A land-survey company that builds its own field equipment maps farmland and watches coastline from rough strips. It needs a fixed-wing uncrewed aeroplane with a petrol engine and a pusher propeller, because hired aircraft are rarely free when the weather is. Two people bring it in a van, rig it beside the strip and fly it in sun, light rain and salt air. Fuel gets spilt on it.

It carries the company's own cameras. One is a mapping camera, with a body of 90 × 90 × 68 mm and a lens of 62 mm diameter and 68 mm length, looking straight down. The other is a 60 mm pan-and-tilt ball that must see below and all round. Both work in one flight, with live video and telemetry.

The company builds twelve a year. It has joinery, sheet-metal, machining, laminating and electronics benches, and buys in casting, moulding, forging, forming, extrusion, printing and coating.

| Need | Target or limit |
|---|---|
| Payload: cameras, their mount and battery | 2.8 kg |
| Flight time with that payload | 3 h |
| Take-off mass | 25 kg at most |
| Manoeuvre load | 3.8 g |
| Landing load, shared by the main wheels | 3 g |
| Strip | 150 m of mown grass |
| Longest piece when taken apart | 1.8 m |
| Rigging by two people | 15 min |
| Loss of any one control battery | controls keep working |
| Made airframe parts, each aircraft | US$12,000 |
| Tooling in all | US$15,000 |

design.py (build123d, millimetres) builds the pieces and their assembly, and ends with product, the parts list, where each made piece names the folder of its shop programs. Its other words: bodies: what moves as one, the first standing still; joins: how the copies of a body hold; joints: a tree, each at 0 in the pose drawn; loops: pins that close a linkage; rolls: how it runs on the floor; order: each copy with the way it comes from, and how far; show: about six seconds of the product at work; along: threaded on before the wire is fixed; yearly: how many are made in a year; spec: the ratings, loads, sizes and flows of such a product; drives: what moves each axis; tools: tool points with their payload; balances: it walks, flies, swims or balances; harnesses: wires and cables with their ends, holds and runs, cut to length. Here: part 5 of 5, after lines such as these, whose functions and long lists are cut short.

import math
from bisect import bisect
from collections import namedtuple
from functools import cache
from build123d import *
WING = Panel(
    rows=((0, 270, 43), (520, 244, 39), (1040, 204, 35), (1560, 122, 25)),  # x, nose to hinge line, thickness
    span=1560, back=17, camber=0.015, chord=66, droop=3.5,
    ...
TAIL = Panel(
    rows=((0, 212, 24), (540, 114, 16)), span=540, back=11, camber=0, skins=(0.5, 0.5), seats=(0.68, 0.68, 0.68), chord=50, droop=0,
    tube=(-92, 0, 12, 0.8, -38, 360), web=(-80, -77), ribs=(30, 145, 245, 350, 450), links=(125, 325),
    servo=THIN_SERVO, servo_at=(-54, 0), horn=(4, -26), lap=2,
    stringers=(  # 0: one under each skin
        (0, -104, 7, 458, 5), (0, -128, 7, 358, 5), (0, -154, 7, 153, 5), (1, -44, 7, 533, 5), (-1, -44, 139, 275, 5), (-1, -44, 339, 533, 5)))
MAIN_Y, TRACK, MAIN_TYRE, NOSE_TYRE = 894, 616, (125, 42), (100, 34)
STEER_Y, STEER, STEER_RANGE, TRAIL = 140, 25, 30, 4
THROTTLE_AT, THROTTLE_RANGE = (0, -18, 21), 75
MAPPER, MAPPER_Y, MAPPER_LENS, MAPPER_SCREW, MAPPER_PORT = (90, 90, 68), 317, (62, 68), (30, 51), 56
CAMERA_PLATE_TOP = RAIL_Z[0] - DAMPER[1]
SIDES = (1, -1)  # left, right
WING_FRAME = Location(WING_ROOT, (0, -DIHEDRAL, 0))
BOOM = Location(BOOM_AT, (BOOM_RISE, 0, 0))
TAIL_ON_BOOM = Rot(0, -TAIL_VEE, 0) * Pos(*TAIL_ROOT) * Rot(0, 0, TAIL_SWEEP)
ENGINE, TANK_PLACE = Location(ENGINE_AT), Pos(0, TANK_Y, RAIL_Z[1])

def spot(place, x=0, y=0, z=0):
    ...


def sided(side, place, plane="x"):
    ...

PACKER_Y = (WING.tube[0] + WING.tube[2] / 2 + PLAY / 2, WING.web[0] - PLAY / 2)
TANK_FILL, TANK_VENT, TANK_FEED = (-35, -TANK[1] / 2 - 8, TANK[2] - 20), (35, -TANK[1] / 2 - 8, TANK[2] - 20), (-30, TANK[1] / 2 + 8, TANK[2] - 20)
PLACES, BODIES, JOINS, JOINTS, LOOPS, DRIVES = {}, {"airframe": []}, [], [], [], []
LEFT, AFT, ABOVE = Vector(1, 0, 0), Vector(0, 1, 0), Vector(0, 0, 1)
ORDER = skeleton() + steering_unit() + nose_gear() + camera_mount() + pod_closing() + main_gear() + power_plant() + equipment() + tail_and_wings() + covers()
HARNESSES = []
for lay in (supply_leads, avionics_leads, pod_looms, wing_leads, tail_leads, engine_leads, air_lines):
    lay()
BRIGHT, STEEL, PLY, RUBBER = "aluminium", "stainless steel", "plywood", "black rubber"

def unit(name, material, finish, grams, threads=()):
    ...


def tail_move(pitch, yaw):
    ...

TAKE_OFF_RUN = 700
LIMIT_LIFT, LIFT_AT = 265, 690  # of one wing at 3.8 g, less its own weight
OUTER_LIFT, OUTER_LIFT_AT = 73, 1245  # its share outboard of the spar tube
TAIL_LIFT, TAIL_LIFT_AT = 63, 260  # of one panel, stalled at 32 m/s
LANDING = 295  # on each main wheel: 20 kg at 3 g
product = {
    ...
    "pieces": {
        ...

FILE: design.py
        "Large washer M5": unit("large or penny washer M5, 20 x 1.2, zinc steel", "mild steel", "zinc steel", 2.7),
        "Threaded insert": {"bought": "INSERT M3x4"},
        "Washer M4": {"bought": "ISO7089 M4"},
        "Saddle washer": unit("saddle washer M6 for 48.3 tube", "aluminium", BRIGHT, 0.4),
        "Boom key": {"bought": "ISO2338 4x10"},
        "Wing bolt, nylon patch": {"bought": "ISO7380 M6x20"},
        "Boom screw, nylon patch": {"bought": "ISO7380 M6x12"},
        "Main axle bolt": {"bought": "ISO4762 M8x55"},
        "Axle shim": unit("shim ring 8 x 11 x 0.5", "stainless steel", STEEL, 0.2),
        "Nose axle bolt": {"bought": "ISO7380 M6x60"},
        "Button screw M3x12": {"bought": "ISO7380 M3x12"},
        "Button screw M3x20, nylon patch": {"bought": "ISO7380 M3x20"},
        "Button screw M3x6, nylon patch": {"bought": "ISO7380 M3x6"},
        "Button screw M3x8, thread lock": {"bought": "ISO7380 M3x8"},
        "Button screw M4x12, thread lock": {"bought": "ISO7380 M4x12"},
        "Cap screw M3x16, thread lock": {"bought": "ISO4762 M3x16"},
        "Cap screw M4x12, thread lock": {"bought": "ISO4762 M4x12"},
        "Cap screw M4x45": {"bought": "ISO4762 M4x45"},
        "Cap screw M5x30, thread lock": {"bought": "ISO4762 M5x30"},
        "Cap screw M5x50": {"bought": "ISO4762 M5x50"},
        "Cap screw M5x55, thread lock": {"bought": "ISO4762 M5x55"},
        "Cap screw M5x75": {"bought": "ISO4762 M5x75"},
        "Cap screw M6x25, thread lock": {"bought": "ISO4762 M6x25"},
        "Lock nut M3": {"bought": "ISO10511 M3"},
        "Lock nut M4": {"bought": "ISO10511 M4"},
        "Lock nut M5": {"bought": "ISO7040 M5"},
        "Lock nut M6": {"bought": "ISO7040 M6"},
        "Lock nut M8": {"bought": "ISO7040 M8"},
        "Nut M3": {"bought": "ISO4032 M3"},
        "Tapping screw 2.2x9.5": {"bought": "TAPPING 2.2x9.5"},
        "Tapping screw 2.9x13": {"bought": "TAPPING 2.9x13"},
        "Tapping screw 2.9x16": {"bought": "TAPPING 2.9x16"},
        "Tapping screw 2.9x25": {"bought": "TAPPING 2.9x25"},
        "Tapping screw 2.9x9.5": {"bought": "TAPPING 2.9x9.5"},
    },
    "bodies": BODIES,
    "joins": JOINS,
    "joints": JOINTS,
    "loops": LOOPS,
    "drives": DRIVES,
    "harnesses": HARNESSES,
    "order": ORDER,
    "balances": True,
    "tools": [{"on": "Camera plate-1", "at": [0, MAPPER_Y + 58, CAMERA_PLATE_TOP], "payload_kg": 2.8}],
    "rolls": {"along": [0, -1, 0], "wheels": [["left wheel", "Main tyre-1"], ["right wheel", "Main tyre-2"]]},
    "show": [
        {"move": {"propeller": 720, "steering": -55, "left aileron": 20, "right aileron": -15, "camera pan": 90, "camera tilt": -45, **tail_move(0, 25)}, "seconds": 1.5},
        {"move": {"propeller": 1440, "steering": -STEER, "left aileron": -15, "right aileron": 20, "camera pan": 0, "camera tilt": -90, **tail_move(0, -25)}, "seconds": 1.5},
        {"move": {"propeller": 2520, "throttle": THROTTLE_RANGE, "left aileron": 0, "right aileron": 0, "left flap": -30, "right flap": -30, **tail_move(0, 0)}, "seconds": 1},
        {"move": {"propeller": 6120, "roll": TAKE_OFF_RUN, "nose wheel": math.degrees(2 * TAKE_OFF_RUN / NOSE_TYRE[0]), "camera pan": -90, "camera tilt": -20, **tail_move(25, 0)}, "seconds": 2},
    ],
    "spec": {
        "grams": 15500,  # estimate: 18 kg at take-off, less 2.5 kg of fuel
        "size": [3500, 2440, 705], "volts": 7.4, "watts": 60, "run_hours": 3, "use": "vehicle, outdoor", "rpm": 8000,
        "flows": [{"of": "petrol", "in": spot(TANK_PLACE, *TANK_FILL) + AFT, "out": spot(TANK_PLACE, *TANK_FEED) - AFT, "bore": 2}],
        "loads": [{"on": f"{piece}-{k}", "newtons": newtons, "way": ABOVE, "at": sided(side, place).position} for k, side in enumerate(SIDES, 1) for piece, newtons, place in (
            ("Wing spar tube", LIMIT_LIFT, WING_FRAME * Pos(LIFT_AT, *WING.tube[:2])),
            ("Spar packer", OUTER_LIFT, WING_FRAME * Pos(OUTER_LIFT_AT, sum(PACKER_Y) / 2, WING.tube[1])),
            ("Tail spar tube", TAIL_LIFT, BOOM * TAIL_ON_BOOM * Pos(TAIL_LIFT_AT, *TAIL.tube[:2])),
            ("Main axle bolt", LANDING, Pos(TRACK / 2, MAIN_Y, MAIN_TYRE[0] / 2)))],
    },
}
